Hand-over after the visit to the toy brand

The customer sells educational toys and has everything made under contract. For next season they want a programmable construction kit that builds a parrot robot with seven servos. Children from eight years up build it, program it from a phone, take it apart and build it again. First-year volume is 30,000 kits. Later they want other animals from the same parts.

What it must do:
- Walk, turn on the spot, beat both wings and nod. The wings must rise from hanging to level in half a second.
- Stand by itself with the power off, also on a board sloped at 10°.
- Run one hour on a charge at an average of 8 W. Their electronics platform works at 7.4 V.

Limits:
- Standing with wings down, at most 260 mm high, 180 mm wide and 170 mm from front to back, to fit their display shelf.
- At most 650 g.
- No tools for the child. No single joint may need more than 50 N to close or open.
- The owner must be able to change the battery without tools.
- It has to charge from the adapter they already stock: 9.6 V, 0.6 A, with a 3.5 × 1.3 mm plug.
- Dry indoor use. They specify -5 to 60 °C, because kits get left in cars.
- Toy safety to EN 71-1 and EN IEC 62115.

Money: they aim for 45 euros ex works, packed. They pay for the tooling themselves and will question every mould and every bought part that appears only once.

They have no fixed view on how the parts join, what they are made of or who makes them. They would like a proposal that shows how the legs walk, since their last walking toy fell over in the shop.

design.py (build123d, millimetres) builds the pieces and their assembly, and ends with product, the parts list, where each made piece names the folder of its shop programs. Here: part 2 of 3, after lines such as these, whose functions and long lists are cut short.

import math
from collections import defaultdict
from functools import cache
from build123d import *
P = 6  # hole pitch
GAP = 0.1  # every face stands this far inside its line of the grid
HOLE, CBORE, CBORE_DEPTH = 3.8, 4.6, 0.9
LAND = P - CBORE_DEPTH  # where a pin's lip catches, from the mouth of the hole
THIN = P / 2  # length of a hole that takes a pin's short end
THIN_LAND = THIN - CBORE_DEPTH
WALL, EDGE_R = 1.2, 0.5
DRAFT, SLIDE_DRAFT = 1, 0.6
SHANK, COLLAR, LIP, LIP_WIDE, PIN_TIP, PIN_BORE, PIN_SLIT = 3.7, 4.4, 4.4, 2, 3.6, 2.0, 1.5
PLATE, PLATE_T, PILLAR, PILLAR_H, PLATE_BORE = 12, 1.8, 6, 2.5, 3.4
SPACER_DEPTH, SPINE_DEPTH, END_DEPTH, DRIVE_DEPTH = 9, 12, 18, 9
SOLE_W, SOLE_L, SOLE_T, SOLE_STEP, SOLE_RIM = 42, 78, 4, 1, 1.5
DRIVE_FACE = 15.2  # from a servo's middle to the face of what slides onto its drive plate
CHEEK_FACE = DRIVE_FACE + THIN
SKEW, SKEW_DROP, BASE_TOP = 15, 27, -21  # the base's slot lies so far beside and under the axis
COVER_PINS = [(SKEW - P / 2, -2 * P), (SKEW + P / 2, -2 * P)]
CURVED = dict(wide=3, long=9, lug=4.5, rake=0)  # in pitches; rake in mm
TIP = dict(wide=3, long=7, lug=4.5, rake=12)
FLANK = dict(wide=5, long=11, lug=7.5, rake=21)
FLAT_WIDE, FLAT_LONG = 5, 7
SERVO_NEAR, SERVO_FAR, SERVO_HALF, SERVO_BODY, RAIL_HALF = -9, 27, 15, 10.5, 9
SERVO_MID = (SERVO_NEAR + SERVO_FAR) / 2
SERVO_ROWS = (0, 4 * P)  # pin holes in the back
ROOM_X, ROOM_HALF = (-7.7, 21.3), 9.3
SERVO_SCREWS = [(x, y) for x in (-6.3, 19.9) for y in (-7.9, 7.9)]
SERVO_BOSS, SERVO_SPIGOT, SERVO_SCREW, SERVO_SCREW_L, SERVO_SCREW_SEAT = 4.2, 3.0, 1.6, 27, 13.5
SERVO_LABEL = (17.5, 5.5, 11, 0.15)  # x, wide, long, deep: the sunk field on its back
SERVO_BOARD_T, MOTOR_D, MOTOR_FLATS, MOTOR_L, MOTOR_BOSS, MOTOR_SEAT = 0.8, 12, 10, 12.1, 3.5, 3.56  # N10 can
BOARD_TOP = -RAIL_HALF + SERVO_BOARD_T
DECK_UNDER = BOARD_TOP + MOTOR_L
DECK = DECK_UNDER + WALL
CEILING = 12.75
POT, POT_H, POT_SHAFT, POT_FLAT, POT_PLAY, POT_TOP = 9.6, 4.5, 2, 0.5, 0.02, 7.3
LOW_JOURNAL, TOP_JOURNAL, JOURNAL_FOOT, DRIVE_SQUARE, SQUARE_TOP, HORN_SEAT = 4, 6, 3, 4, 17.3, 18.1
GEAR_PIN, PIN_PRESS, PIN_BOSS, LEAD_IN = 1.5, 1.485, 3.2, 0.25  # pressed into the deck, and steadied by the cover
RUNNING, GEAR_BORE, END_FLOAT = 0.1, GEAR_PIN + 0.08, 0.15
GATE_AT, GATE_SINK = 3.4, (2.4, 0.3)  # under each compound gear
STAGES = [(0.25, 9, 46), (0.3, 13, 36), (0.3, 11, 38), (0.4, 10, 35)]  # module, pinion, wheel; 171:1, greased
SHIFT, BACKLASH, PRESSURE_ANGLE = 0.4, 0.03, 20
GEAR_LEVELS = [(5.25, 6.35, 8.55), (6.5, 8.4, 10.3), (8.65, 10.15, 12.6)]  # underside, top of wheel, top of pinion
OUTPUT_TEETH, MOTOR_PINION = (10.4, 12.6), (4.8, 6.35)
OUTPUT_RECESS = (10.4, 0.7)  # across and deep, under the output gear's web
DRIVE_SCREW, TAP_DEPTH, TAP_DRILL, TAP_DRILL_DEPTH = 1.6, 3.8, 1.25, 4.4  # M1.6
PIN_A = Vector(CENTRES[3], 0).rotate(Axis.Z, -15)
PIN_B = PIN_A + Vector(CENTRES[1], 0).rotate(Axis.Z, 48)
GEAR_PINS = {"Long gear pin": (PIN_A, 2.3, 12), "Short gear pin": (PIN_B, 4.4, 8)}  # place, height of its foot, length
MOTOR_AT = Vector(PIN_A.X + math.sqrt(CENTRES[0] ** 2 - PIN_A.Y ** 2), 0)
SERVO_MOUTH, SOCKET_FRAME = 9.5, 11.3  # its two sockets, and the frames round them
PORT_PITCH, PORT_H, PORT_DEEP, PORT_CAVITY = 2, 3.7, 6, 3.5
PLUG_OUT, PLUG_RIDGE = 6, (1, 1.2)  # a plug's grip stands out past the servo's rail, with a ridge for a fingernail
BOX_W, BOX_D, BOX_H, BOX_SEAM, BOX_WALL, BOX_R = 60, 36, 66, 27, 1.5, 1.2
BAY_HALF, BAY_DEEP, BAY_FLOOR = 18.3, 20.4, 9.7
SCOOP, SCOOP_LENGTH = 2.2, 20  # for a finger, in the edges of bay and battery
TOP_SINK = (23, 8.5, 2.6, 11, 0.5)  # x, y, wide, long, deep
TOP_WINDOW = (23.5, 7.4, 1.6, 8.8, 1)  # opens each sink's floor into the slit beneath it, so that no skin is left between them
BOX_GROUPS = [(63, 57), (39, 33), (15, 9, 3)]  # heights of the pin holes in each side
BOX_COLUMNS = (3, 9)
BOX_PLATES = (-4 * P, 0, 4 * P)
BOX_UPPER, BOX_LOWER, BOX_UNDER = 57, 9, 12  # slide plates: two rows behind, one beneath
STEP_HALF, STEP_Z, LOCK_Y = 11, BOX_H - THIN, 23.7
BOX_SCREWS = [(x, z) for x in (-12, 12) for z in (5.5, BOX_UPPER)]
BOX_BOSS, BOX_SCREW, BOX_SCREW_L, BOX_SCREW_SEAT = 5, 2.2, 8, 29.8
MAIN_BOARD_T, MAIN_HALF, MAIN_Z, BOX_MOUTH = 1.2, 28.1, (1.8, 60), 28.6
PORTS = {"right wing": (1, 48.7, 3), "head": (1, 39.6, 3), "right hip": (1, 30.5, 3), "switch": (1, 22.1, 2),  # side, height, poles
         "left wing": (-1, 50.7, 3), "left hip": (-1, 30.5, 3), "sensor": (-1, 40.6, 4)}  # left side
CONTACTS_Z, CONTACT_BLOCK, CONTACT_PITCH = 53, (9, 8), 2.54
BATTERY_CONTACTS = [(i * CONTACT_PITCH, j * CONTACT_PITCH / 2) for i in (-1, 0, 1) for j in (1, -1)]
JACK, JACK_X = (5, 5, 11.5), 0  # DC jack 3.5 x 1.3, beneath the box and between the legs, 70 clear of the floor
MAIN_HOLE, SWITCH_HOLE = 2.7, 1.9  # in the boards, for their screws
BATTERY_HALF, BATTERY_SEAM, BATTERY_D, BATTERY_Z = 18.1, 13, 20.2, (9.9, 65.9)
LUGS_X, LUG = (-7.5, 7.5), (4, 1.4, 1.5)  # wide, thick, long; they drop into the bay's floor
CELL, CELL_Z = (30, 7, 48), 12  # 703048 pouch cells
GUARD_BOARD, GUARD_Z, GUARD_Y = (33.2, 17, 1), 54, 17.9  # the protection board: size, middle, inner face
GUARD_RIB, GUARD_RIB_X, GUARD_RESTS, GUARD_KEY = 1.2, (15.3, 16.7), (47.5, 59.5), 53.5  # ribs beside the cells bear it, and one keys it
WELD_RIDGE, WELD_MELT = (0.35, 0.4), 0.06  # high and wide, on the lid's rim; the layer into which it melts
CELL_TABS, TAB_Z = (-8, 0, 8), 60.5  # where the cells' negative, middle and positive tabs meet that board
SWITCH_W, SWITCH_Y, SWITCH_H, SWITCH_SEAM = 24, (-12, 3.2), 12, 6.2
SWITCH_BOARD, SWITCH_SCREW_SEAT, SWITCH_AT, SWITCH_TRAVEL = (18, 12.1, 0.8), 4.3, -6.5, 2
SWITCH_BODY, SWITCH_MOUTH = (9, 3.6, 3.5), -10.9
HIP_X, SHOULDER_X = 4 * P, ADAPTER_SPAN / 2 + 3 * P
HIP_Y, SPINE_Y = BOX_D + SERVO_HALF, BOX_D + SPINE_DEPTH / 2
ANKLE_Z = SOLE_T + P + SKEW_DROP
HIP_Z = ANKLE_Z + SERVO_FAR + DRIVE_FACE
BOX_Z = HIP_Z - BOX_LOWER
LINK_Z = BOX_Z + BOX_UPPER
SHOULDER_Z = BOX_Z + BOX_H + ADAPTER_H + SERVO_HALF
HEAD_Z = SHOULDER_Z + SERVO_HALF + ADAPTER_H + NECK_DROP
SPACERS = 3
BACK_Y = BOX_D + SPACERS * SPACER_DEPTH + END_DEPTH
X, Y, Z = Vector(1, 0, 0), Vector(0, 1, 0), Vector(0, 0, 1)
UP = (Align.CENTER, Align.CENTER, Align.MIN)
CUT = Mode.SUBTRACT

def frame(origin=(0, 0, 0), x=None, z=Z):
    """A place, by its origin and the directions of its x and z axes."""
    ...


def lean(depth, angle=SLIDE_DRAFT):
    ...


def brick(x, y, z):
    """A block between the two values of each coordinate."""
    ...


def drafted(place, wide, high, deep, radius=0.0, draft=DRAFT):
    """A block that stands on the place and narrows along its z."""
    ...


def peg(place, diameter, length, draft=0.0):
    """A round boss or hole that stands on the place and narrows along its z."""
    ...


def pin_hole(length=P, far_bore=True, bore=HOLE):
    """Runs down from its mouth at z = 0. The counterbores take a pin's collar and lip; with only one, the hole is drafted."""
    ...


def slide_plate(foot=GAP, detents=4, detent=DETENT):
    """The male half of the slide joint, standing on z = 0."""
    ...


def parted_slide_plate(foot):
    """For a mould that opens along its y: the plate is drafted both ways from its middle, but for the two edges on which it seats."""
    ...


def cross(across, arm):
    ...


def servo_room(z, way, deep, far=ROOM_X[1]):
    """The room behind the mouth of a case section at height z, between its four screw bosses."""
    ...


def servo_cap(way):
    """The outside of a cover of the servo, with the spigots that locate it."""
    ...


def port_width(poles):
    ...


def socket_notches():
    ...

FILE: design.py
def make_servo_back():
    floor = THIN_LAND - SERVO_HALF
    holes = [(x, k * P) for x in SERVO_ROWS for k in (-1, 0, 1)]
    with BuildPart() as back:
        add(servo_cap(-1))
        with BuildSketch(Plane.XZ):  # the bevel across its near end
            with Locations((SERVO_NEAR, -SERVO_HALF)):
                Rectangle(2.2, 2.2, rotation=45)
        extrude(amount=SERVO_HALF, both=True, mode=CUT)
        for s in (-1, 1):  # a frame round each socket
            add(drafted(frame((SERVO_MID, s * SERVO_BODY, -RAIL_HALF), X, -Z), port_width(3) + 2 * WALL, 2 * (SOCKET_FRAME - SERVO_BODY), PORT_H + WALL))
        add(servo_room(-RAIL_HALF, -1, -RAIL_HALF - floor, SERVO_ROWS[1] + HOLE / 2), mode=CUT)
        add(socket_notches(), mode=CUT)
        add(drafted(frame((SERVO_LABEL[0], 0, GAP - SERVO_HALF)), *SERVO_LABEL[1:], 0.4), mode=CUT)
        for x in (-6.4, 19.6):  # posts under the board
            add(peg(frame((x, 0, floor)), 1.8, -RAIL_HALF - floor, DRAFT))
        with Locations(*[frame((x, y, -SERVO_HALF), X, -Z) for x, y in holes]):
            add(pin_hole(THIN_LAND, False), mode=CUT)
        for x, y in SERVO_SCREWS:
            add(peg(frame((x, y, -RAIL_HALF + 1), X, -Z), 0.8 * SERVO_SCREW, 6), mode=CUT)
    return back.part


def make_drive_plate():
    with BuildPart() as horn:
        add(frame((0, 0, DRIVE_FACE)) * slide_plate())
        with BuildSketch(Plane.XY.offset(SERVO_HALF)):
            RectangleRounded(DRIVE_SQUARE + 0.04, DRIVE_SQUARE + 0.04, 0.3)
        extrude(amount=SQUARE_TOP - SERVO_HALF, mode=CUT)
        add([peg(frame(), 1.8, HORN_SEAT), peg(frame((0, 0, HORN_SEAT)), PLATE_BORE + 0.2, THIN)], mode=CUT)
    return horn.part


def gear_outline(module, teeth, shift):
    """Involute teeth, the first on the x axis."""
    angle = math.radians(PRESSURE_ANGLE)
    pitch = module * teeth / 2
    base, root, tip = pitch * math.cos(angle), pitch - module * (1.25 - shift), pitch + module * (1 + shift)
    start = max(base, root)

    def flank(r, side, tooth):
        roll = math.acos(min(1, base / r))
        half = (math.pi / 2 + 2 * shift * math.tan(angle) - BACKLASH / module) / teeth + math.tan(angle) - angle - math.tan(roll) + roll
        return polar(r, tooth + side * half * teeth / math.tau)

    def polar(r, tooth):
        return r * math.cos(tooth * math.tau / teeth), r * math.sin(tooth * math.tau / teeth)

    edges = []
    for k in range(teeth):
        for side in (-1, 1):
            edges.append(Edge.make_three_point_arc(*[flank(r, side, k) for r in (start, (start + tip) / 2, tip)]))
            if root < base:
                edges.append(Edge.make_line(flank(root, side, k), flank(base, side, k)))
        edges.append(Edge.make_three_point_arc(flank(tip, -1, k), polar(tip, k), flank(tip, 1, k)))
        edges.append(Edge.make_three_point_arc(flank(root, 1, k), polar(root, k + 0.5), flank(root, -1, k + 1)))
    return Face(Wire(edges))


def toothed(stage, wheel, z0, z1):
    """The wheel or the pinion of a stage, between two heights."""
    module, *teeth = STAGES[stage]
    return Solid.extrude(Pos(Z=z0) * gear_outline(module, teeth[wheel], -SHIFT if wheel else SHIFT), (z1 - z0) * Z)


def make_compound_gear(stage):
    under, between, top = GEAR_LEVELS[stage]
    with BuildPart() as gear:
        add(toothed(stage, True, under, between))
        add(toothed(stage + 1, False, between, top))
        add(peg(frame(), GEAR_BORE, CEILING), mode=CUT)
        add(peg(frame((GATE_AT, 0, under)), *GATE_SINK, 10), mode=CUT)  # the gate's scar lies sunk, clear of what runs beneath
    return gear.part


def keyed_round(diameter, flat, z0, z1):
    """A round with one flat, toward +x."""
    return peg(frame((0, 0, z0)), diameter, z1 - z0) - brick((diameter / 2 - flat, P), (-P, P), (z0, z1))


def make_output_gear():
    under, top = OUTPUT_TEETH
    shoulder = DECK + END_FLOAT  # takes the thrust; the potentiometer's shaft slides in its flatted bore and bears none
    with BuildPart() as gear:
        add(toothed(3, True, under, top))
        with BuildSketch(Plane.XY.offset(under)):
            Circle(OUTPUT_RECESS[0] / 2)
            Circle(2.55, mode=CUT)
        extrude(amount=OUTPUT_RECESS[1], mode=CUT)
        add(peg(frame((0, 0, under), X, -Z), 5.1, under - shoulder, DRAFT))
        add(peg(frame((0, 0, JOURNAL_FOOT)), LOW_JOURNAL, shoulder - JOURNAL_FOOT))
        add(peg(frame((0, 0, top)), TOP_JOURNAL, DRIVE_FACE - GAP - top))
        with BuildSketch(Plane.XY.offset(DRIVE_FACE - GAP)):
            RectangleRounded(DRIVE_SQUARE, DRIVE_SQUARE, 0.3)
        extrude(amount=SQUARE_TOP - DRIVE_FACE + GAP)
        chamfer(gear.edges().group_by(Axis.Z)[0] + gear.edges().group_by(Axis.Z)[-1], 0.2)
        add(keyed_round(POT_SHAFT + POT_PLAY, POT_FLAT, JOURNAL_FOOT, POT_TOP + 0.4), mode=CUT)
        add(peg(frame((0, 0, JOURNAL_FOOT)), POT_SHAFT + 0.4, 0.2, 30), mode=CUT)
        top_face = frame((0, 0, SQUARE_TOP), X, -Z)
        add([peg(top_face, DRIVE_SCREW, TAP_DEPTH), peg(top_face, TAP_DRILL, TAP_DRILL_DEPTH)], mode=CUT)
    return gear.part


def make_motor():
    with BuildPart() as motor:
        with BuildSketch(Plane.XY.offset(BOARD_TOP)):
            Circle(MOTOR_D / 2)
            Rectangle(MOTOR_FLATS, MOTOR_D, mode=Mode.INTERSECT)
        extrude(amount=MOTOR_L)
        fillet(motor.edges().group_by(Axis.Z)[-1], 0.5)
        add(peg(frame((0, 0, DECK_UNDER)), MOTOR_BOSS, 0.7))
        add([peg(frame((0, 0, BOARD_TOP + 1)), MOTOR_FLATS - 1.2, MOTOR_L - 2), peg(frame(), 1.04, DECK)], mode=CUT)
        add(peg(frame((0, 0, BOARD_TOP + 0.3)), 1.04, 1), mode=CUT)
    return motor.part


def make_motor_rotor():
    with BuildPart() as rotor:
        add(peg(frame((0, 0, BOARD_TOP + 0.4)), 1, MOTOR_PINION[1] - BOARD_TOP - 0.4))
        add(peg(frame((0, 0, BOARD_TOP + 1.1)), MOTOR_FLATS - 1.6, MOTOR_L - 2.2))
        add(toothed(0, False, *MOTOR_PINION))
    return rotor.part


def make_potentiometer():
    with BuildPart() as pot:
        with BuildSketch(Plane.XY.offset(BOARD_TOP)):
            RectangleRounded(POT, POT, 1)
        extrude(amount=POT_H)
        add(peg(frame((0, 0, BOARD_TOP + POT_H)), 5, 3))
        add([peg(frame((0, 0, BOARD_TOP + 1)), 7, 2), peg(frame((0, 0, BOARD_TOP + 1)), POT_SHAFT + 0.05, 2 * P)], mode=CUT)
    return pot.part


def make_potentiometer_shaft():
    with BuildPart() as shaft:
        add(peg(frame((0, 0, BOARD_TOP + 1.05)), 6.8, 1.9))
        add(peg(frame((0, 0, BOARD_TOP + 2)), POT_SHAFT, JOURNAL_FOOT - 0.5 - BOARD_TOP - 2))
        add(keyed_round(POT_SHAFT, POT_FLAT, JOURNAL_FOOT - 0.5, POT_TOP))
    return shaft.part


SERVO_BOARD_X, SERVO_BOARD_HALF = (ROOM_X[0] + 0.1, ROOM_X[1] - 0.1), ROOM_HALF - 0.2
SERVO_BOARD_NOTCH = (-3.9, 17.5, 5.5)  # its corners end short of the screw bosses


def servo_board_outline():
    (x0, x1), (n0, n1, ny), y = SERVO_BOARD_X, SERVO_BOARD_NOTCH, SERVO_BOARD_HALF
    side = [(x0, ny), (n0 - 1, ny), (n0, ny + 1), (n0, y), (n1, y), (n1, ny + 1), (n1 + 1, ny), (x1, ny)]
    return [(x, -y) for x, y in side] + side[::-1]


def bare_board(outline, thickness, holes=(), diameter=0):
    with BuildPart() as board:
        with BuildSketch():
            Polygon(*outline, align=None)
            for at in holes:
                with Locations(at):
                    Circle(diameter / 2, mode=CUT)
        extrude(amount=thickness)
    return board.part


def oblong(x, y):
    return [(x[0], y[0]), (x[1], y[0]), (x[1], y[1]), (x[0], y[1])]


def make_servo_board():
    return bare_board(servo_board_outline(), SERVO_BOARD_T)


# ---------------------------------------------------------------- bought parts
def port_pins(poles, size, deep):
    return [brick((-PORT_CAVITY, deep - PORT_CAVITY), (y - size / 2, y + size / 2), (PORT_H / 2 - size / 2, PORT_H / 2 + size / 2))
            for y in [(k - (poles - 1) / 2) * PORT_PITCH for k in range(poles)]]


def port_body(poles, x, grown=0.0):
    """What enters a socket, with the rib that keys it."""
    half = port_width(poles) / 2 - 0.7 + grown
    return brick(x, (-half, half), (0.6 - grown, PORT_H - 0.6 + grown)) + brick(x, (-0.6, 0.6), (1, PORT_H - 0.25))


def make_socket(poles):
    """Stands on its board at z = 0; its mouth is at x = 0 and looks toward +x."""
    with BuildPart() as socket:
        add(brick((-PORT_DEEP, 0), (-port_width(poles) / 2, port_width(poles) / 2), (0, PORT_H)))
        add(port_body(poles, (-PORT_CAVITY, 0)), mode=CUT)
        add(port_pins(poles, 0.5, 2.5))
    return socket.part


def make_plug(poles):
    with BuildPart() as plug:
        add(port_body(poles, (-PORT_CAVITY, 0), 0.015))
        half = port_width(poles) / 2 - 0.9
        add(brick((0, PLUG_OUT), (-half, half), (0.6, PORT_H - 0.6)))
        add(brick((PLUG_OUT - PLUG_RIDGE[0], PLUG_OUT), (-half, half), (PORT_H / 2, PORT_H - 0.6 + PLUG_RIDGE[1])))
        add(port_pins(poles, 0.5, 2.8), mode=CUT)
    return plug.part


def pan_screw(diameter, length, head, head_h, point):
    with BuildPart() as screw:
        with BuildSketch(Plane.XZ):
            Polygon((0, -length), (diameter / 2 - 0.5 * point, -length), (diameter / 2, point - length), (diameter / 2, 0), (head / 2, 0),
                    (head / 2, 0.55 * head_h), (0.33 * head, head_h), (0, head_h), align=None)
        revolve(axis=Axis.Z)
        extrude(Pos(Z=head_h) * cross(0.55 * head, 0.14 * head), amount=-0.6 * head_h, mode=CUT)
    return screw.part


def make_gear_pin(length):
    with BuildPart() as pin:
        Cylinder(GEAR_PIN / 2, length, align=UP)
        chamfer(pin.edges().filter_by(GeomType.CIRCLE), 0.1)
    return pin.part


# ---------------------------------------------------------------- control box
BOX_SIDE_HOLES = {s: [frame((s * BOX_W / 2, y, z), Y, s * X) for group in BOX_GROUPS for z in group for y in BOX_COLUMNS] for s in (-1, 1)}
LOCK_HOLES = [frame((s * P, LOCK_Y, STEP_Z)) for s in (-1, 1)]
BAY_BACK = BAY_DEEP + 1.4


def facing_front(y, z, x=0):
    return frame((x, y, z), X, -Y)


def facing_back(y, z, x=0):
    return frame((x, y, z), X, Y)


def bay():
    """The battery's bay, open to the front and the top."""
    return drafted(facing_back(-1, BAY_FLOOR + BOX_H / 2 - lean(BAY_DEEP)), 2 * (BAY_HALF + lean(BAY_DEEP + 1)), BOX_H, BAY_DEEP + 1, 1.5, SLIDE_DRAFT)


def box_slits():
    """They open the front to the pockets in which the side pins' lips catch."""
    return [drafted(facing_back(-1, (g[0] + g[-1]) / 2, s * (BOX_W / 2 - LAND - 1 + lean(7))), 2 + lean(14), g[0] - g[-1] + 4.5, 12.6, draft=SLIDE_DRAFT)
            for s in (-1, 1) for g in BOX_GROUPS]


def top_sinks():
    return [drafted(frame((s * x, y, BOX_H), X, -Z), wide, long, deep) for x, y, wide, long, deep in (TOP_SINK, TOP_WINDOW) for s in (-1, 1)]


def bay_marks():
    """The recess and window for the contacts."""
    w, h = CONTACT_BLOCK
    return [drafted(facing_back(BAY_DEEP - 0.1, CONTACTS_Z - 1), 22, 15, 0.5, 3),
            brick((-w / 2 - 0.2, w / 2 + 0.2), (BAY_DEEP - 1, BAY_BACK), (CONTACTS_Z - h / 2 - 0.2, CONTACTS_Z + h / 2 + 0.2))]


def lug_slots():
    """Through the corner of the bay's floor and back. Their front edges hold the battery's foot against the spring pins."""
    return [brick((x - LUG[0] / 2 - 0.2, x + LUG[0] / 2 + 0.2), (BATTERY_D - LUG[1] - 0.2, BAY_BACK), (BAY_FLOOR - 2, BAY_FLOOR + 1.2)) for x in LUGS_X]


def port_notches():
    notches = [brick((s * (BOX_MOUTH - 1), s * BOX_W), (BOX_SEAM - PORT_H - 0.2, BOX_SEAM), (z - port_width(n) / 2 - GAP, z + port_width(n) / 2 + GAP)) for s, z, n in PORTS.values()]
    return notches + [brick((JACK_X - JACK[0] / 2 - GAP, JACK_X + JACK[0] / 2 + GAP), (BOX_SEAM - JACK[1] - GAP, BOX_SEAM), (-1, BOX_WALL + 1))]


def box_room():
    """The inside of the front shell: what its walls, the bay and the blocks of pin holes leave."""
    deep = BOX_SEAM - BOX_WALL
    with BuildPart() as room:
        add(drafted(facing_front(BOX_SEAM, BOX_H / 2), BOX_W - 2 * BOX_WALL, BOX_H - 2 * BOX_WALL, deep, 0.8, SLIDE_DRAFT))
        add(drafted(facing_back(0, BAY_FLOOR - 1.6 + BOX_H / 2), 2 * (BAY_HALF + 1.6), BOX_H, BAY_BACK, 2.5, SLIDE_DRAFT), mode=CUT)
        add(drafted(facing_back(BAY_DEEP, BOX_H), 2 * (STEP_HALF + BOX_WALL), 2 * (LAND + lean(LOCK_Y - BAY_DEEP)), BOX_SEAM - BAY_DEEP, draft=SLIDE_DRAFT), mode=CUT)
        for s in (-1, 1):
            for g in BOX_GROUPS:
                add(drafted(facing_back(0, (g[0] + g[-1]) / 2, s * BOX_W / 2), 2 * (LAND + 3.2), g[0] - g[-1] + P + 1, 12.8, draft=SLIDE_DRAFT), mode=CUT)
        for x, z in BOX_SCREWS:
            foot = BAY_BACK - 1 if z > BAY_FLOOR else 0
            add(peg(facing_back(foot, z, x), BOX_BOSS + 2 * lean(BOX_SEAM - foot), BOX_SEAM - foot, SLIDE_DRAFT), mode=CUT)
            if not foot:  # webs tie each lower boss to the walls above and beneath
                add(drafted(facing_back(0, z, x), 2.4, BAY_FLOOR + 4, BAY_BACK, draft=SLIDE_DRAFT), mode=CUT)
                add(drafted(facing_back(0, 0, x), 3.6, 2 * z, BOX_SEAM, draft=SLIDE_DRAFT), mode=CUT)
    return room.part


def make_box_front():
    half = BOX_W / 2 - GAP
    with BuildPart() as shell:
        with BuildSketch(Plane.YZ):  # the bottom is drafted both ways from its slide plates
            Polygon((0, GAP + lean(BOX_UNDER)), (BOX_UNDER, GAP), (BOX_SEAM, GAP + lean(BOX_SEAM - BOX_UNDER)), (BOX_SEAM, BOX_H - GAP), (0, BOX_H - GAP), align=None)
        extrude(amount=half, both=True)
        fillet([e for e in shell.edges() if abs(e.center().X) > half - 0.01 and abs(e.tangent_at(0).Y) > 0.9], BOX_R)
        fillet(shell.edges().group_by(Axis.Y)[0], EDGE_R)
        add([bay(), box_room(), brick((-STEP_HALF, STEP_HALF), (BAY_DEEP - 1, BOX_SEAM), (STEP_Z, BOX_H))], mode=CUT)
        add(box_slits() + bay_marks() + lug_slots() + port_notches() + top_sinks(), mode=CUT)
        for s in (-1, 1):  # finger scoops beside the bay
            with BuildSketch(Plane.XY.offset(BAY_FLOOR + 18)):
                Polygon((s * (BAY_HALF - 1), -1), (s * (BAY_HALF + SCOOP), -1), (s * (BAY_HALF - 1), SCOOP), align=None)
            extrude(amount=SCOOP_LENGTH, dir=Z, mode=CUT)
        with BuildSketch(Plane.YZ):  # and in its floor
            Polygon((-1, BAY_FLOOR + 1), (-1, BAY_FLOOR - SCOOP), (SCOOP, BAY_FLOOR + 1), align=None)
        extrude(amount=SCOOP_LENGTH / 2, both=True, mode=CUT)
        with Locations(*BOX_SIDE_HOLES[-1], *BOX_SIDE_HOLES[1]):
            add(pin_hole(LAND + 0.3, False), mode=CUT)
        for s in (-1, 1):  # the small sink between each four holes
            with BuildSketch(Plane.YZ.offset(s * BOX_W / 2)):
                with Locations(*[(P, g[0] - P / 2) for g in BOX_GROUPS]):
                    Rectangle(1.6, 1.6, rotation=45)
            extrude(amount=-s * THIN, mode=CUT)
        for place in LOCK_HOLES:
            add(peg(place * frame(z=-Z), HOLE, THIN), mode=CUT)
        for x, z in BOX_SCREWS:
            add(peg(facing_front(BOX_SEAM, z, x), 0.83 * BOX_SCREW, 5.7, SLIDE_DRAFT), mode=CUT)
        for x in BOX_PLATES:
            add(frame((x, BOX_UNDER, 0), X, -Z) * parted_slide_plate(0.4))
    return shell.part


WINDOW_END = BOX_W / 2 - BOX_WALL - 0.2
REAR_PLATES = [frame((x, BOX_D, BOX_UPPER), X, Y) for x in BOX_PLATES] + [frame((s * HIP_X, BOX_D, BOX_LOWER), Z, Y) for s in (-1, 1)]


def rear_windows():
    """Under each slide plate the wall is open on the two sides that have detents."""
    windows = []
    for place in REAR_PLATES:
        for s in (-1, 1):
            beside_wall = abs((place * Pos(s * PLATE / 2, 0)).position.X) > WINDOW_END
            near, far = PILLAR / 2, WINDOW_END - BOX_PLATES[-1] if beside_wall else PLATE / 2 + GAP
            flare = drafted(frame((s * (near + far) / 2, 0, -GAP), X, -Z), far - near, PILLAR, BOX_WALL + GAP, draft=-3)
            windows.append(place * (brick((s * near, s * far), (-PILLAR / 2, PILLAR / 2), (-GAP, PILLAR_H)) + flare))
    return windows


def make_box_rear():
    deep = BOX_D - GAP - BOX_SEAM
    floor = BOX_D - GAP - BOX_WALL
    with BuildPart() as shell:
        add(drafted(facing_back(BOX_SEAM, BOX_H / 2 + 0.08), BOX_W - 2 * GAP, BOX_H - 2 * GAP - 0.16, deep, BOX_R, SLIDE_DRAFT))
        add(drafted(facing_back(BOX_SEAM, BOX_H / 2), BOX_W - 2 * BOX_WALL, BOX_H - 2 * BOX_WALL, deep - BOX_WALL, 0.8, SLIDE_DRAFT), mode=CUT)
        for s in (-1, 1):  # tongues that locate it in the front shell
            add(drafted(facing_front(floor, BOX_H - BOX_WALL - 0.6, s * 17), 5, 1.6, floor - BOX_SEAM, draft=SLIDE_DRAFT))
            add(drafted(facing_front(BOX_SEAM, BOX_H - BOX_WALL - 0.7, s * 17), 4.4, 1.1, 1.5, draft=4))
        add(rear_windows(), mode=CUT)
        for place in REAR_PLATES:
            add(place * slide_plate(GAP, 2))
        for x, z in BOX_SCREWS:
            add(peg(facing_front(floor, z, x), BOX_BOSS + 2, floor - BOX_SEAM - MAIN_BOARD_T, 2))
            if z < BAY_FLOOR:  # a web to the wall beneath
                add(drafted(facing_front(floor, 2, x), 4, 2.4, floor - BOX_SEAM - MAIN_BOARD_T))
            add([peg(facing_front(BOX_D, z, x), BOX_SCREW + 0.3, deep), peg(facing_front(BOX_D, z, x), 4.7, BOX_D - BOX_SCREW_SEAT, DRAFT)], mode=CUT)
    return shell.part


MAIN_OUTLINE = oblong((-MAIN_HALF, MAIN_HALF), MAIN_Z)


def make_main_board():
    return bare_board(MAIN_OUTLINE, MAIN_BOARD_T, BOX_SCREWS, MAIN_HOLE)


def make_contact_block():
    """Six spring pins, drawn pressed in 1 mm by the battery. Stands on its board."""
    with BuildPart() as block:
        Box(*CONTACT_BLOCK, BOX_SEAM - BAY_DEEP - 0.2, align=UP)
        with Locations(*BATTERY_CONTACTS):
            Cylinder(0.55, BOX_SEAM - BATTERY_D + WALL, align=UP)
    return block.part


def make_jack():
    """Stands on its board; its mouth is at y = 0 and looks toward -y."""
    with BuildPart() as jack:
        add(brick((-JACK[0] / 2, JACK[0] / 2), (0, JACK[2]), (0, JACK[1])))
        add(peg(frame((0, 0, JACK[1] / 2), X, Y), 3.8, 8), mode=CUT)
        add(peg(frame((0, 1, JACK[1] / 2), X, Y), 1.3, 7))
    return jack.part


# ---------------------------------------------------------------- battery
BATTERY_H, BATTERY_MID = BATTERY_Z[1] - BATTERY_Z[0], sum(BATTERY_Z) / 2
BATTERY_LOCKS = [frame((s * P, LOCK_Y, BOX_H)) for s in (-1, 1)]


def battery_room(way):
    deep = BATTERY_SEAM - WALL if way < 0 else BATTERY_D - BATTERY_SEAM - WALL
    return drafted(frame((0, BATTERY_SEAM, BATTERY_MID), X, way * Y), 2 * (BATTERY_HALF - WALL), BATTERY_H - 2 * WALL, deep, 1, SLIDE_DRAFT)


def make_battery_case():
    with BuildPart() as case:
        add(drafted(facing_front(BATTERY_SEAM, BATTERY_MID), 2 * BATTERY_HALF, BATTERY_H, BATTERY_SEAM, 2, SLIDE_DRAFT))
        fillet(case.edges().group_by(Axis.Y)[0], 0.6)
        add(battery_room(-1), mode=CUT)
        for turn, out in [(0, BATTERY_HALF), (90, BATTERY_H / 2), (180, BATTERY_HALF), (270, BATTERY_H / 2)]:  # a finger scoop in each front edge
            with Locations(facing_front(0, BATTERY_MID) * Rot(Z=turn) * Pos(out, 0, 0) * Rot(Y=45)):
                Box(4, SCOOP_LENGTH, 1.7, mode=CUT)
        inner, outer = GUARD_RIB_X
        for s in (-1, 1):  # the ribs take the spring pins' push from the board, and locate the lid for welding
            for z, top in [(z, GUARD_Y) for z in GUARD_RESTS] + [(GUARD_KEY, GUARD_Y + GUARD_BOARD[2] - GAP)]:
                place = facing_back(WALL, z, s * BATTERY_HALF)
                rib = drafted(place, 2 * (BATTERY_HALF - inner + GAP), GUARD_RIB + 2 * lean(top - WALL), top - WALL, draft=SLIDE_DRAFT)
                beyond_seam = drafted(facing_back(BATTERY_SEAM, BATTERY_MID), 2 * (outer + GAP), BATTERY_H, P + 1, draft=DRAFT)
                add(rib & (battery_room(-1) + beyond_seam))
    return case.part


def make_battery_lid(moulded=False):
    """As welded, or as moulded: with the ridge round its rim that melts."""
    w, h = CONTACT_BLOCK
    with BuildPart() as lid:
        add(drafted(facing_back(BATTERY_SEAM, BATTERY_MID), 2 * BATTERY_HALF, BATTERY_H, BATTERY_D - BATTERY_SEAM, 2, SLIDE_DRAFT))
        with BuildSketch(Plane.XY.offset(STEP_Z + GAP)):  # the lip that the two pins lock
            with Locations((0, BOX_SEAM - GAP)):
                RectangleRounded(2 * STEP_HALF - 0.4, BOX_SEAM - BATTERY_D + 2.4, 2, align=(Align.CENTER, Align.MAX))
        lip = extrude(amount=THIN - 3 * GAP, mode=Mode.PRIVATE)
        add(lip & drafted(facing_back(BATTERY_SEAM, BOX_H), 2 * STEP_HALF - 0.4, 2 * (THIN - GAP), BOX_D, draft=SLIDE_DRAFT))
        add(battery_room(1), mode=CUT)
        for x in LUGS_X:
            add(drafted(frame((x, BATTERY_D - LUG[1] / 2, BATTERY_Z[0] + 0.3), X, -Z), LUG[0], LUG[1], LUG[2] + 0.3, draft=2))
        for s in (-1, 1):  # tongues that locate it for welding
            z = BATTERY_Z[0] + WALL + 3.2
            add(drafted(facing_front(BATTERY_D - WALL, z, s * (BATTERY_HALF - WALL - 0.55)), 1.7, 5, BATTERY_D - WALL - BATTERY_SEAM, draft=SLIDE_DRAFT))
            add(drafted(facing_front(BATTERY_SEAM, z, s * (BATTERY_HALF - WALL - 0.7)), 1.2, 4.6, 1.2, draft=3))
        if moulded:
            high, wide = WELD_RIDGE
            rim = brick((-BATTERY_D, BATTERY_D), (BATTERY_SEAM, BATTERY_SEAM + WELD_MELT), BATTERY_Z) - battery_room(1)
            add(rim, mode=CUT)
            seam, slope = facing_front(BATTERY_SEAM + WELD_MELT, BATTERY_MID), math.degrees(math.atan(0.45 * wide / high))
            outside, inside = [drafted(seam, 2 * BATTERY_HALF - WALL + k * wide, BATTERY_H - WALL + k * wide, high, 1.5 + k * wide / 2, k * slope) for k in (1, -1)]
            add(outside - inside)
        add(brick((-w / 2, w / 2), (BATTERY_SEAM, BATTERY_D), (CONTACTS_Z - h / 2, CONTACTS_Z + h / 2 - 1)), mode=CUT)
        for place in BATTERY_LOCKS:
            add(peg(place * frame(z=-Z), COLLAR + GAP, THIN), mode=CUT)
    return lid.part


def make_cell():
    with BuildPart() as cell:
        Box(*CELL, align=(Align.CENTER, Align.MIN, Align.MIN))
        fillet(cell.edges().filter_by(Axis.Z), 2)
    return cell.part


def make_foam_pad():
    """Drawn as the lid squeezes it, from 6 to 3.8."""
    with BuildPart() as pad:
        Box(CELL[0] - 6, BATTERY_D - 2 * WALL - 2 * CELL[1], 28, align=(Align.CENTER, Align.MIN, Align.MIN))
    return pad.part


def guard_outline():
    """A notch in each end takes a rib of the case."""
    x, y, notch = GUARD_BOARD[0] / 2, GUARD_BOARD[1] / 2, GUARD_RIB_X[0] - 0.4
    low, high = [GUARD_KEY - GUARD_Z + s * (GUARD_RIB / 2 + 0.15) for s in (-1, 1)]
    end = [(x, -y), (x, low), (notch + 0.4, low), (notch, low + 0.4), (notch, high - 0.4), (notch + 0.4, high), (x, high), (x, y)]
    return end + [(-u, v) for u, v in end[::-1]]


def make_protection_board():
    return bare_board(guard_outline(), GUARD_BOARD[2])


# ---------------------------------------------------------------- switch box
SWITCH_MID, SWITCH_D = sum(SWITCH_Y) / 2, SWITCH_Y[1] - SWITCH_Y[0] - 2 * GAP
SWITCH_OUTLINE = oblong((-SWITCH_BOARD[0] / 2, SWITCH_BOARD[0] / 2), (SWITCH_MID - SWITCH_BOARD[1] / 2, SWITCH_MID + SWITCH_BOARD[1] / 2))
SWITCH_SCREW, SWITCH_WALL = (0, -1), 1.1
SWITCH_TOP = SWITCH_SEAM + SWITCH_BOARD[2]


def switch_shell(way, deep):
    with BuildPart() as shell:
        add(drafted(frame((0, SWITCH_MID, SWITCH_SEAM), X, way * Z), SWITCH_W - 2 * GAP, SWITCH_D, deep, 1.5))
        add(switch_room(way, deep), mode=CUT)
    return shell.part


def switch_room(way, deep):
    return drafted(frame((0, SWITCH_MID, SWITCH_SEAM), X, way * Z), SWITCH_W - 2 * (GAP + WALL), SWITCH_D - 2 * SWITCH_WALL, deep - WALL, 0.5)


def switch_notch():
    half = port_width(2) / 2 + GAP
    return brick((-half, half), (SWITCH_Y[0] - 1, SWITCH_MOUTH + 1), (SWITCH_SEAM - PORT_H - GAP, SWITCH_SEAM))


def make_switch_base():
    with BuildPart() as base:
        add(switch_shell(-1, SWITCH_SEAM - GAP))
        for s in (-1, 1):
            add(peg(frame((s * P, 0, 0.5)), P + 0.4, LAND - 0.5, DRAFT) & switch_room(-1, SWITCH_SEAM - GAP))
            add(frame((s * P, 0, 0), X, -Z) * pin_hole(LAND, False), mode=CUT)
        add(peg(frame((*SWITCH_SCREW, 0.5)), 5.6, SWITCH_SEAM - 0.5, DRAFT))
        add(drafted(frame((0, 0.5, 0.5)), 7.4, 4, LAND - 0.5))  # ties the three bosses to the wall
        add([peg(frame(SWITCH_SCREW), SERVO_SCREW + 0.2, SWITCH_H), peg(frame(SWITCH_SCREW), 3.5, SWITCH_SCREW_SEAT, DRAFT), switch_notch()], mode=CUT)
    return base.part


def make_switch_lid():
    top = SWITCH_H - GAP
    with BuildPart() as lid:
        add(switch_shell(1, top - SWITCH_SEAM))
        add(drafted(frame((0, SWITCH_MID, top), X, -Z), SWITCH_W - 4, SWITCH_D - 4, 0.2, 1), mode=CUT)
        add(peg(frame((*SWITCH_SCREW, top - WALL), X, -Z), 3.8, top - WALL - SWITCH_TOP, DRAFT))
        add(peg(frame((*SWITCH_SCREW, SWITCH_TOP)), 0.8 * SERVO_SCREW, 3.8), mode=CUT)
        for s in (-1, 1):  # tongues that locate it on the base and key the board
            x = s * (SWITCH_W / 2 - GAP - WALL)
            add(drafted(frame((x - s * 0.5, SWITCH_MID, top - WALL), X, -Z), 1.8, SWITCH_D - 3.4, top - WALL - SWITCH_SEAM))
            add(drafted(frame((x - s * 0.7, SWITCH_MID, SWITCH_SEAM), X, -Z), 1.2, SWITCH_D - 3.6, 1, draft=3))
        add(brick((-SWITCH_TRAVEL / 2 - 1.1, SWITCH_TRAVEL / 2 + 1.1), (SWITCH_AT - 1.1, SWITCH_AT + 1.1), (top - 2, top)), mode=CUT)
    return lid.part


def make_switch_board():
    return bare_board(SWITCH_OUTLINE, SWITCH_BOARD[2], [SWITCH_SCREW], SWITCH_HOLE)


def make_switch():
    with BuildPart() as switch:
        Box(*SWITCH_BODY, align=UP)
        add([brick((-2 - SWITCH_TRAVEL / 2, 2 + SWITCH_TRAVEL / 2), (-1.3, 1.3), (1, 3)), brick((-1.9, 1.9), (-0.8, 0.8), (2, 4))], mode=CUT)
    return switch.part


def make_switch_slider():
    with BuildPart() as slider:
        add([brick((-2, 2), (-1.28, 1.28), (1, 3)), brick((-0.75, 0.75), (-0.75, 0.75), (2, SWITCH_BODY[2] + 2.4))])
    return slider.part


# ---------------------------------------------------------------- the bird: places, joins and order
places, bodies = defaultdict(list), defaultdict(list, torso=[])
joins, joints, couples, drives, order, cables = [], [], [], [], [], []
sockets, plugged = {}, set()


def xyz(vector):
    return [round(v, 4) + 0.0 for v in Vector(vector)]


def join(kind, these, *those):
    joins.extend([a, b, kind] for a in ([these] if isinstance(these, str) else these) for b in those)


class Group:
    """What is built aside and then put in as one. Places and ways are given in the coordinates of its base."""

    def __init__(self, name, body, base=Location()):
        self.name, self.body, self.base = name, body, base
        self.steps = [] if name else order

    def point(self, at):
        return (self.base * Location(at)).position

    def way(self, way):
        return self.point(way) - self.base.position

    def copy(self, piece, place=Location(), body=None):
        places[piece].append(self.base * place)
        bodies[body or self.body].append(f"{piece}-{len(places[piece])}")
        return bodies[body or self.body][-1]

    def step(self, copies, way=None, travel=0):
        self.steps.append({"put": copies} | ({"from": xyz(self.way(way)), "travel": travel} if way else {}))
        return copies

    def put(self, piece, place=Location(), way=None, travel=16, body=None, onto=()):
        """One copy; it snaps onto the pins or slide plates named."""
        name = self.step([self.copy(piece, place, body)], way, travel)[0]
        join("snap", onto, name)
        return name

    def pins(self, piece, points, way, *into, long_end=None, lips=None):
        """Pins with their collars at the points, pushed into one or two layers."""
        names = self.step([self.copy(piece, frame(at, lips, long_end or way)) for at in points], way, 14 if long_end else 7)
        join("snap", names, *into)
        return names

    def take(self, group, way, travel=20):
        order.append({"group": group.name, "steps": group.steps})
        self.step(["@" + group.name], way, travel)


def lying(corner, long_leg, short_leg):
    return frame(corner, long_leg, long_leg.cross(short_leg))


def hand(right):
    return "Right-hand" if right else "Left-hand"


def build_servo(name, place, case_body, output_body, axis, span, case_moves=False):
    """A servo from its parts, with its joint, gear train and drive."""
    g = Group(f"{name} servo", case_body, place)
    turning = [f"{name} motor", f"{name} first gear", f"{name} second gear", f"{name} third gear"]
    centres, turns = [MOTOR_AT, PIN_A, PIN_B, PIN_A, Vector()], [0] * 5
    for stage in (3, 2, 1, 0):  # each pinion is turned so that its teeth stand in the gaps of its wheel
        _, pinion, wheel = STAGES[stage]
        line = centres[stage] - centres[stage + 1]
        toward = math.degrees(math.atan2(line.Y, line.X))
        turns[stage] = toward + 180 + ((toward - turns[stage + 1]) * wheel - 180) / pinion
    spots = [Location(at, turn) for at, turn in zip(centres, turns)]

    e = Group(f"{name} servo electrics", case_body, place)
    board = e.put("Servo board", frame((0, 0, BOARD_TOP), X, -Z))
    mouths = [frame((SERVO_MID, s * SERVO_MOUTH, -RAIL_HALF), s * Y, -Z) for s in (-1, 1)]
    ports = e.step([e.copy("Socket 3-pin", mouth) for mouth in mouths], -Z, 8)
    motor, rotor = e.step([e.copy("Servo motor", Location(MOTOR_AT)), e.copy("Motor rotor", spots[0], turning[0])], Z, 20)
    pot, _ = e.step([e.copy("Potentiometer"), e.copy("Potentiometer shaft", body=output_body)], Z, 20)
    join("solder", [*ports, motor, pot], board)
    sockets[name] = [(port, place * mouth, case_body) for port, mouth in zip(ports, mouths)]

    middle = g.put("Servo middle case")
    join("press", [g.put(piece, Location(at + foot * Z), Z, 12) for piece, (at, foot, _) in GEAR_PINS.items()], middle)
    g.take(e, -Z, 22)
    train = [rotor] + [g.put(piece, spots[k], Z, 12, turning[k]) for k, piece in enumerate(("First gear", "Second gear", "Third gear"), 1)]
    train.append(g.put("Output gear", spots[4], Z, 14, output_body))
    g.put("Servo gear cover", way=Z, travel=12)
    g.put("Servo back", way=-Z, travel=8)
    g.step([g.copy("Case screw", Location((x, y, SERVO_SCREW_SEAT))) for x, y in SERVO_SCREWS], Z, 30)
    plate = g.put("Drive plate", way=Z, travel=6, body=output_body)
    g.put("Drive screw, thread lock", Location((0, 0, HORN_SEAT)), Z, 8, output_body)

    on, moves = (output_body, case_body) if case_moves else (case_body, output_body)
    joints.append({"name": name, "type": "hinge", "on": on, "moves": moves, "at": xyz(place.position), "axis": xyz(axis), "range": span})
    driver, sense = name, round(axis.dot(g.way(Z))) * (-1 if case_moves else 1)
    for stage in (3, 2, 1, 0):
        _, pinion, wheel = STAGES[stage]
        joints.append({"name": turning[stage], "type": "hinge", "on": case_body, "moves": turning[stage], "at": xyz(g.point(centres[stage] + DECK * Z)), "axis": xyz(g.way(Z))})
        couples.append({"follows": turning[stage], "drive": driver, "ratio": -sense * wheel / pinion, "between": train[stage:stage + 2]})
        driver, sense = turning[stage], 1
    # 3.2 mN m at stall and 17,500 rpm, through 171:1 at 72%. Rated: what the motor bears for good, at 0.8 W of heat.
    drives.append({"joint": name, "by": [motor, rotor], "rated": 0.12, "peak": 0.39, "speed": 600, "brake": False})
    return g, middle, plate


def build_bracket(name, body, axis_at, u, v, covers):
    """A skew bracket with both its covers; its base lies toward +u and -v."""
    g = Group(name, body)
    right = v.cross(u).Y > 0
    bracket = g.put(f"{hand(right)} skew bracket", frame(axis_at, u if right else -u, v))
    for out in (-Y, Y):
        face = axis_at + CHEEK_FACE * out
        pins = g.pins("Short pin", [face + a * u + b * v for a, b in COVER_PINS], out, bracket, lips=v)
        if out.Y < 0:  # two more pins prop the front cover
            g.pins("Short pin", [face + k * P * Z for k in (-1, 1)], out, bracket)
        g.put(f"{hand(v.cross(out).dot(u) > 0)} {covers} cover", frame(face, v.cross(out), out), out, 8, onto=pins)
    return g, bracket


def put_panel(g, kind, corner, across, out, way=None, onto=()):
    """A panel that hangs from the corner, where the top of its tall edge meets its base."""
    right = out.cross(across).Z < 0
    if kind == "curved":
        return g.put("Curved panel", frame(corner if right else corner - CURVED["long"] * P * Z, across, out), way, 16, onto=onto)
    return g.put(f"{hand(right)} {kind} feather", frame(corner, across, out), way, 16, onto=onto)

def build_feathers(name, body, kind, top, across, out):
    """Two pointed panels, back to back on a red beam. top lies between them, on their base."""
    g = Group(name, body)
    sizes, holes = (TIP, 9) if kind == "tip" else (FLANK, 11)
    lug = top + 1.5 * P * out - sizes["lug"] * P * Z
    beam = g.put(f"Beam {holes}", frame(lug + 7 * P * Z, -Z, across))
    pins = g.pins("Long pin", [lug + P / 2 * across + k * P * Z for k in (-1, 1)], across, beam, long_end=-across, lips=Z)
    return g, [put_panel(g, kind, top + P / 2 * side, side, out, side, pins) for side in (across, -across)]


def build_box(bird):
    base = Location((0, 0, BOX_Z))
    e = Group("main electrics", "torso", base)
    board = e.put("Main board", facing_front(BOX_SEAM + MAIN_BOARD_T, 0))
    parts = [e.copy("Contact block", facing_front(BOX_SEAM, CONTACTS_Z)), e.copy("Charging jack", facing_front(BOX_SEAM, 0.4, JACK_X))]
    for name, (s, z, poles) in PORTS.items():
        mouth = frame((s * BOX_MOUTH, BOX_SEAM, z), s * X, -Y)
        parts.append(e.copy(f"Socket {poles}-pin", mouth))
        sockets["box " + name] = (parts[-1], base * mouth, "torso")
    join("solder", e.step(parts, -Y, 10), board)
    front = bird.put("Control box front", base)
    bird.take(e, Y, 12)
    rear = bird.put("Control box rear", base, Y, 12)
    bird.step([bird.copy("Box screw", base * facing_back(BOX_SCREW_SEAT, z, x)) for x, z in BOX_SCREWS], Y, 16)

    b = Group("battery", "torso", base)
    case = below = b.put("Battery case")
    for k, piece in enumerate(("Cell", "Cell", "Foam pad")):
        layer = b.put(piece, Location((0, WALL + k * CELL[1], CELL_Z)), Y, 16)
        join("glue", layer, below)  # by double-sided tape
        below = layer
    # The cells' tabs are soldered to the board while it stands up over the open case; then they fold, and it is laid on its ribs.
    b.put("Protection board", facing_front(GUARD_Y + GUARD_BOARD[2], GUARD_Z), Y, 6)
    join("weld", b.put("Battery lid", way=Y, travel=10), case)
    bird.take(b, -Y, 30)
    # It goes in tilted, its lugs drop into the floor, and its top swings back squarely onto the spring pins.
    order[-1]["turn"] = {"at": xyz(b.point((0, 1, BATTERY_Z[0] + GAP))), "axis": [1, 0, 0], "angle": 5}
    bird.pins("Battery pin", [(base * place).position for place in BATTERY_LOCKS], Z, front)  # over the two lamps
    minus, middle, plus = CELL_TABS
    for cell, x in [(0, minus), (0, middle - 0.4), (1, middle + 0.4), (1, plus)]:  # the two middle tabs share a pad
        y, top = WALL + (cell + 0.5) * CELL[1], CELL_Z + CELL[2]
        tab = [((x, y, top), (0, -0.3, 1)), ((x, y + 2, top + 3.6), (0, 1, 0)), ((x, GUARD_Y, TAB_Z), (0, 1, -1))]  # with its fold
        cables.append({"d": 0.6, "finish": "nickel", "through": [["torso", xyz(b.point(at)), list(way)] for at, way in tab]})
    return front, rear


def build_leg(bird, s, side, box):
    out = s * X
    hip, hip_case, hip_plate = build_servo(f"{side} hip", frame((s * HIP_X, HIP_Y, HIP_Z), out, -Z), "torso", f"{side} leg", Z, [-118, 118])
    bird.take(hip, out, 20)
    join("snap", hip_case, box)

    axis_at, middle = Vector(s * HIP_X, HIP_Y, ANKLE_Z), Vector(s * (HIP_X + SKEW), HIP_Y, SOLE_T)
    g = Group(f"{side} leg", f"{side} foot")
    sole = g.put("Sole", Location((middle.X, middle.Y, 0)))
    for piece, holes in [("Short claw", [(-2, -5)]), ("Short claw", [(2, -5)]), ("Long claw", [(0, -3), (0, -4)])]:
        points = [middle + Vector(i * P, j * P) for i, j in holes]
        pins = g.pins("Short pin", points, Z, sole)
        g.put(piece, frame(points[0] + P / 2 * Z, -Y, Z), Z, 8, onto=pins)
    pins = g.pins("Short pin", [middle + Vector(i * P, j * P) for i, j in [(-2, -2), (2, -2), (-1, 2), (1, 2)]], Z, sole)
    riser = g.put("Hole plate", Location(middle + P * Z), Z, 8, onto=pins)
    ankle, bracket = build_bracket(f"{side} ankle bracket", f"{side} foot", axis_at, out, Z, "ankle")
    g.take(ankle, out, 40)
    shin, shin_case, shin_plate = build_servo(f"{side} ankle", frame(axis_at, Z, Y), f"{side} leg", f"{side} foot", -s * Y, [-ANKLE_IN, ANKLE_OUT])
    g.take(shin, Z, 24)
    join("snap", [riser, shin_plate], bracket)
    bird.take(g, -Y, 90)
    join("snap", shin_case, hip_plate)


def build_shoulders(bird, box):
    """The spine block, both adapters and the wing servos between them."""
    spine = bird.put("Spine block", frame((0, BOX_D, LINK_Z), -Z, -Y), Z, 20, onto=[box])
    lower = bird.put("Twin adapter", frame((0, SPINE_Y, SHOULDER_Z - SERVO_HALF), X, -Z), Y, 20, onto=[spine])
    servos = {}
    for s, side in SIDES:
        g, case, plate = build_servo(f"{side} wing", frame((s * SHOULDER_X, SPINE_Y, SHOULDER_Z), -s * X, Y), "torso", f"{side} wing", -s * Y, WING_RANGES[side])
        plug_in(g, socket_of(f"{side} wing", -Z))  # while the servo is still in the hand
        bird.take(g, s * X, 24)
        if not servos:
            upper = bird.put("Twin adapter", Location((0, SPINE_Y, SHOULDER_Z + SERVO_HALF)), -s * X, 24)
        join("snap", [lower, upper], case)
        servos[s] = case, plate
    return upper, servos


def build_wing(bird, s, side, drive_plate):
    out, body = s * X, f"{side} wing"
    axis_at = Vector(s * SHOULDER_X, SPINE_Y, SHOULDER_Z)
    shoulder, bracket = build_bracket(f"{side} shoulder bracket", body, axis_at, -Z, -out, "shoulder")
    bird.take(shoulder, out, 24)

    def at(layer, y, row):
        """Layers outward from the hole plate's face; pitches behind and under its top middle hole."""
        return axis_at + (SKEW_DROP + P + layer * P) * out + y * P * Y + (2 * P - SKEW - row * P) * Z

    f = Group(f"{side} feathers", body)
    link = f.put("Cross beam", frame(at(1.5, 0, 3), -Z, X))
    pins = f.pins("Long pin", [at(1.5, -0.5, row) for row in (5, 6)], -Y, link, long_end=Y, lips=Z)
    panels = {k: put_panel(f, "curved", at(0, k / 2, 0.5), k * Y, out, k * Y, pins) for k in (-1, 1)}
    pins = f.pins("Pin", [at(0.5, y, 0.5) for y in (1, 2)], Z, panels[1])
    cap = f.put("Cross beam", frame(at(0.5, -1, 0), Y, X), Z, 8, onto=pins)
    tip, tips = build_feathers(f"{side} wing tip", body, "tip", at(0, 0, 9.5), -Y, out)
    for k, feather in zip((-1, 1), tips):
        join("snap", f.pins("Grey pin" if s > 0 else "Pin", [at(0.5, 2 * k, 9.5), at(1.5, k, 9.5)], -Z, panels[k], lips=Y), feather)
    f.take(tip, -Z, 24)

    g = Group(f"{side} wing", body)
    plate = g.put("Hole plate", frame(at(-1, 0, 2), Y, -out))
    long_pins = g.pins("Long pin", [at(0, 0, row) for row in (3, 4)], out, plate)
    pins = g.pins("Pin", [at(0, 0, 1), at(0, -1, 0), at(0, 0, 0)], out, plate)
    g.put("Beam 5", frame(at(0.5, 0, 1), -Z, X), out, 14, onto=long_pins + pins[:1])
    g.take(f, out, 14)
    join("snap", long_pins, link)
    join("snap", pins[1:], cap)
    bird.take(g, Z, 30)
    join("snap", [drive_plate, plate], bracket)


def build_flank(bird, s, side, box):
    out = s * X

    def at(layer, y, z):
        return Vector(s * (BOX_W / 2 + layer * P), BOX_COLUMNS[0] + y * P, BOX_Z + BOX_GROUPS[0][0] - z * P)

    pins = bird.pins("Pin", [at(0, 0, 0), at(0, 0, 4)], out, box, lips=Y)
    post = bird.put("Beam 5", frame(at(0.5, 0, 0), -Z, X), out, 8, onto=pins)
    pins = bird.pins("Pin", [at(1, 0, 2), at(1, 0, 3)], out, post)
    arm = bird.put("Angle beam 4", lying(at(1.5, 0, 3), Y, Z), out, 8, onto=pins)  # keeps the flank clear of the hip servo
    pins = bird.pins("Long pin", [at(2, 1, 3)], out, arm) + bird.pins("Pin", [at(2, 3, 3)], out, arm)
    rail = bird.put("Beam 11", frame(at(2.5, 1, 3), Y, X), out, 14, onto=pins)
    pins[1:] = bird.pins("Grey pin", [at(3, 11, 3)], out, rail)
    g, feathers = build_feathers(f"{side} flank", "torso", "flank", at(3, 6, 1.5), -Y, out)
    bird.take(g, out, 14)
    for pin, feather in zip(pins, feathers):
        join("snap", pin, feather)


def build_switch_box(at):
    g, e = Group("switch box", "torso", Location(at)), Group("switch electrics", "torso", Location(at))
    board = e.put("Switch board", Location((0, 0, SWITCH_SEAM)))
    mouth = frame((0, SWITCH_MOUTH, SWITCH_SEAM), -Y, -Z)
    port = e.put("Socket 2-pin", mouth, -Z, 6)
    seat = Location((0, SWITCH_AT, SWITCH_TOP))
    switch, slider = e.step([e.copy("Power switch", seat), e.copy("Switch slider", seat * Pos(X=SWITCH_TRAVEL / 2), "switch slider")], Z, 8)
    join("solder", [port, switch], board)
    sockets["switch"] = (port, g.base * mouth, "torso")
    # Drawn switched on; the bought switch's own detent holds it at either end.
    joints.append({"name": "power switch", "type": "slide", "on": "torso", "moves": "switch slider", "at": xyz(g.point(seat.position + 2 * Z)), "axis": [1, 0, 0],
                   "range": [-SWITCH_TRAVEL, 0], "holds_by": [slider, switch]})
    base = g.put("Switch box base")
    g.take(e, Z, 8)
    g.put("Switch box lid", way=Z, travel=10)
    g.put("Switch screw", frame((*SWITCH_SCREW, SWITCH_SCREW_SEAT), X, -Z), -Z, 12)
    return g, base


def build_spacers(bird, s, block):
    """A chain of blocks that stands off the box's back."""
    for k in range(SPACERS + 1):
        place = frame((s * BOX_PLATES[-1], BOX_D + k * SPACER_DEPTH, LINK_Z), -Z, -Y)
        block = bird.put("Spacer block" if k < SPACERS else "End block", place, Z, 20, onto=[block])
    return block


def build_back(bird, ends):
    """Back plate, switch box, tail, side panels and roof."""

    def at(x, y, z):
        """Pitches from the middle of the back, level with the spacer blocks."""
        return Vector(x * P, BACK_Y + y * P, LINK_Z + z * P)

    g = Group("back plate", "torso")
    flat = g.put("Flat panel", frame(at(0, -0.5, 1.5 - FLAT_LONG / 2), X, Y))
    for s, _ in SIDES:
        pins = g.pins("Pin", [at(2 * s, -0.5, 1.5)], Z, flat)
        tie = g.put("Angle beam 3", lying(at(4 * s, -0.5, 2), -s * X, -Y), Z, 8, onto=pins)
        join("snap", bird.pins("Pin", [at(4 * s, y, 1.5) for y in (-0.5, -1.5)], Z, ends[s]), tie)
    pins = g.pins("Long pin", [at(x, -0.5, 1.5) for x in (-1, 1)], Z, flat)
    g.put("Beam 3", frame(at(-1, -0.5, 2)), Z, 14, onto=pins)
    switch, base = build_switch_box(at(0, -0.5, 2.5))
    g.take(switch, Z, 8)
    join("snap", pins, base)
    bird.take(g, Z, 60)

    foot = 1 - FLAT_LONG
    tail, feathers = build_feathers("tail", "torso", "tip", at(0, -1, foot - 0.5), X, Y)
    for (s, _), feather in zip(SIDES, feathers):
        pins = bird.pins("Pin", [at(2.5 * s, -0.5, foot + 3)], s * X, flat, lips=Z)
        corner = bird.put("Corner beam", frame(at(3 * s, -0.5, foot), Z, -s * X), s * X, 20, onto=pins)
        bird.pins("Long pin", [at(k * s, -0.5, foot - 0.5) for k in (1, 2)], -Z, corner, flat, feather, long_end=Z)
    bird.take(tail, -Z, 24)

    roof = Group("back roof", "torso")
    top = roof.put("Curved panel", frame(at(CURVED["long"] / 2, 0, 3.5), Y, Z))
    for s, _ in SIDES:
        pins = bird.pins("Long pin", [at(5 * s, 0, z) for z in (0, -1)], Y, ends[s])
        bird.put("Beam 5", frame(at(5 * s, 0.5, 2), -Z, Y), Y, 14, onto=pins)
        link = bird.put("Cross beam", frame(at(5 * s, 1.5, 0), -Z, Y), Y, 8, onto=pins)
        pins = bird.pins("Long pin", [at(5.5 * s, 1.5, z) for z in (-2, -3)], s * X, link, long_end=-s * X, lips=Z)
        side = put_panel(bird, "curved", at(5.5 * s, 0, 2.5), s * X, Y, s * X, pins)
        pins = roof.pins("Pin", [at(4.5 * s, 0.5, z) for z in (4, 5)], s * X, top)
        corner = roof.put("Corner beam", frame(at(5 * s, 0.5, 3), s * X, Z), s * X, 8, onto=pins)
        bird.pins("Pin", [at(k * s, 0.5, 2.5) for k in (6, 8)], Z, side, corner)
    bird.take(roof, Z, 10)


def build_chest(bird, servos):
    def at(x, layer, z):
        """Layers in front of the wing servos' backs."""
        return Vector(x * P, SPINE_Y - SERVO_HALF - layer * P, SHOULDER_Z + z * P)

    ties = {}
    for z in (0, -1):
        pins = [pin for s, _ in SIDES for pin in bird.pins("Short pin", [at(1.5 * s, 0, z)], -Y, f"Servo back-{servos[s][0].rpartition('-')[2]}", lips=Z)]
        ties[z] = bird.put("Beam 6", frame(at(-2.5, 0.5, z), X, Y), -Y, 8, onto=pins)
    for s, _ in SIDES:
        angles = []
        for holes, x, z, short_leg in [(4, 2.5, 2, -s * X), (3, 0.5, 1, s * X)]:  # the inner one is short, to leave room over the battery's pins
            pins = [pin for row, tie in ties.items() for pin in bird.pins("Pin", [at(x * s, 1, row)], -Y, tie)]
            angles.append(bird.put(f"Angle beam {holes}", lying(at(x * s, 1.5, z), -Z, short_leg), -Y, 8, onto=pins))
        outer, inner = angles
        pins = bird.pins("Pin", [at(x * s, 2, 2) for x in (1.5, 2.5)], -Y, outer)
        bird.put("Chest frame", lying(at(4.5 * s, 2.5, 2), -s * X, Z), -Y, 8, onto=pins)
        pins = bird.pins("Pin", [at(2.5 * s, 2, 1)], -Y, outer) + bird.pins("Pin", [at(1.5 * s, 2, 1)], -Y, inner)
        bird.pins("Axle pin", [at(0.5 * s, 2, 1)], -Y, inner)
        bird.put("Chest frame", lying(at(4.5 * s, 2.5, 1), -s * X, -Z), -Y, 8, onto=pins)


def build_head(bird, adapter):
    axis_at = Vector(0, SPINE_Y, HEAD_Z)
    neck = bird.put("Neck bracket", Location(axis_at), Y, 20, onto=[adapter])

    def at(x, layer, z):
        """Layers in front of the hole plate that is the face."""
        return axis_at + Vector(x * P, -SERVO_FAR - P - layer * P, z * P)

    b = Group("beak", "head")
    tongue = b.put("Cross beam", frame(at(0, 0.5, -1), -Y, Z))
    pins = b.pins("Long pin", [at(0, layer, -1.5) for layer in (0.5, 1.5)], -Z, tongue, long_end=Z)
    for way in (Z, -Z):
        b.put("Long claw", frame(at(0, 0.5, -1) + P * way, -Y, way), way, 8, onto=pins)
    bolt = b.pins("Long pin", [at(0.5, 3.5, -1)], X, tongue, long_end=-X)
    f = Group("face", "head")
    face = f.put("Hole plate", frame(at(0, -1, 0), X, Y))
    for s, _ in SIDES:
        bow = b.put("Beak frame", lying(at(s, 0.5, -1), -Y, Z), s * X, 8, onto=bolt)
        pins = b.pins("Pin", [at(1.5 * s, 0.5, 0)], s * X, bow) + b.pins("Axle pin", [at(1.5 * s, 0.5, 1)], s * X, long_end=-s * X)
        cheek = b.put("Cross beam", frame(at(2 * s, 0.5, -2), Z, Y), s * X, 8, onto=pins)
        f.pins("Pin", [at(2 * s, 0, z) for z in (-1, -2)], -Y, face, cheek)
    f.pins("Eye stud", [at(2 * s, 0, 2) for s, _ in SIDES], -Y, face)
    f.take(b, -Y, 10)
    g, case, plate = build_servo("head", frame(axis_at, -Y, -X), "head", "torso", -X, HEAD_RANGE, case_moves=True)
    bird.take(g, -Y, 24)
    bird.take(f, -X, 32)
    join("snap", plate, neck)
    join("snap", face, case)


def socket_of(servo, toward):
    """The one of a servo's two sockets that looks that way."""
    return max(sockets[servo], key=lambda socket: Plane(socket[1]).x_dir.dot(toward))


def plug_in(g, socket, poles=3):
    name, mouth, body = socket
    place = g.base.inverse() * mouth
    join("press", g.put(f"Plug {poles}-pin", place, Plane(place).x_dir, 5, body), name)  # held by its contacts' friction and pulled by hand
    plugged.add(name)


def build_cable(bird, start, end, between, poles=3):
    """A flat cable with a keyed plug at each end; between: body, point and direction along its way."""
    ends, across = [], []
    for socket, sense in ((start, 1), (end, -1)):
        name, mouth, body = socket
        if name not in plugged:
            plug_in(bird, socket, poles)
        ends.append((body, (mouth * Location((PLUG_OUT, 0, PORT_H / 2))).position, sense * Plane(mouth).x_dir))
        across.append(Plane(mouth).y_dir)
    way = [ends[0], *[(body, Vector(at), Vector(to).normalized()) for body, at, to in between], ends[1]]
    sides = [across[0]]
    for (_, _, before), (_, _, after) in zip(way, way[1:]):  # the cores lie side by side round each bend
        bend = before.cross(after)
        sides.append(sides[-1].rotate(Axis((0, 0, 0), bend), before.get_angle(after)) if bend.length > 0.01 else sides[-1])
    twist = sides[-1].get_signed_angle(across[1], way[-1][2]) / (len(way) - 1)
    sides = [side.rotate(Axis((0, 0, 0), to), k * twist) for k, (side, (_, _, to)) in enumerate(zip(sides, way))]
    pitches = [PORT_PITCH, *[CORE + GAP] * len(between), PORT_PITCH]
    for core in range(poles):
        through = [[body, xyz(at + (core - (poles - 1) / 2) * pitch * side), xyz(to)] for (body, at, to), side, pitch in zip(way, sides, pitches)]
        cables.append({"d": CORE, "finish": "black rubber", "through": through})


def build_leg_cables(bird, s, side):
    build_cable(bird, sockets[f"box {side} hip"], socket_of(f"{side} hip", -Y),
                [("torso", (s * 45, 23, HIP_Z + 13), (0, -0.3, -1)), ("torso", (s * 37, 24, HIP_Z + 5), (-s, 0.8, 0))])
    build_cable(bird, socket_of(f"{side} hip", Y), socket_of(f"{side} ankle", s * X),
                [("torso", (s * 35, 80, HIP_Z - 2), (0.2 * s, 0.3, -1)), ("torso", (s * 47, 78, HIP_Z - 25), (0.6 * s, -0.7, -0.5)),  # slack for the hip's whole turn
                 (f"{side} leg", (s * 55, 50, ANKLE_Z + 12), (-0.1 * s, -1, -0.2))])
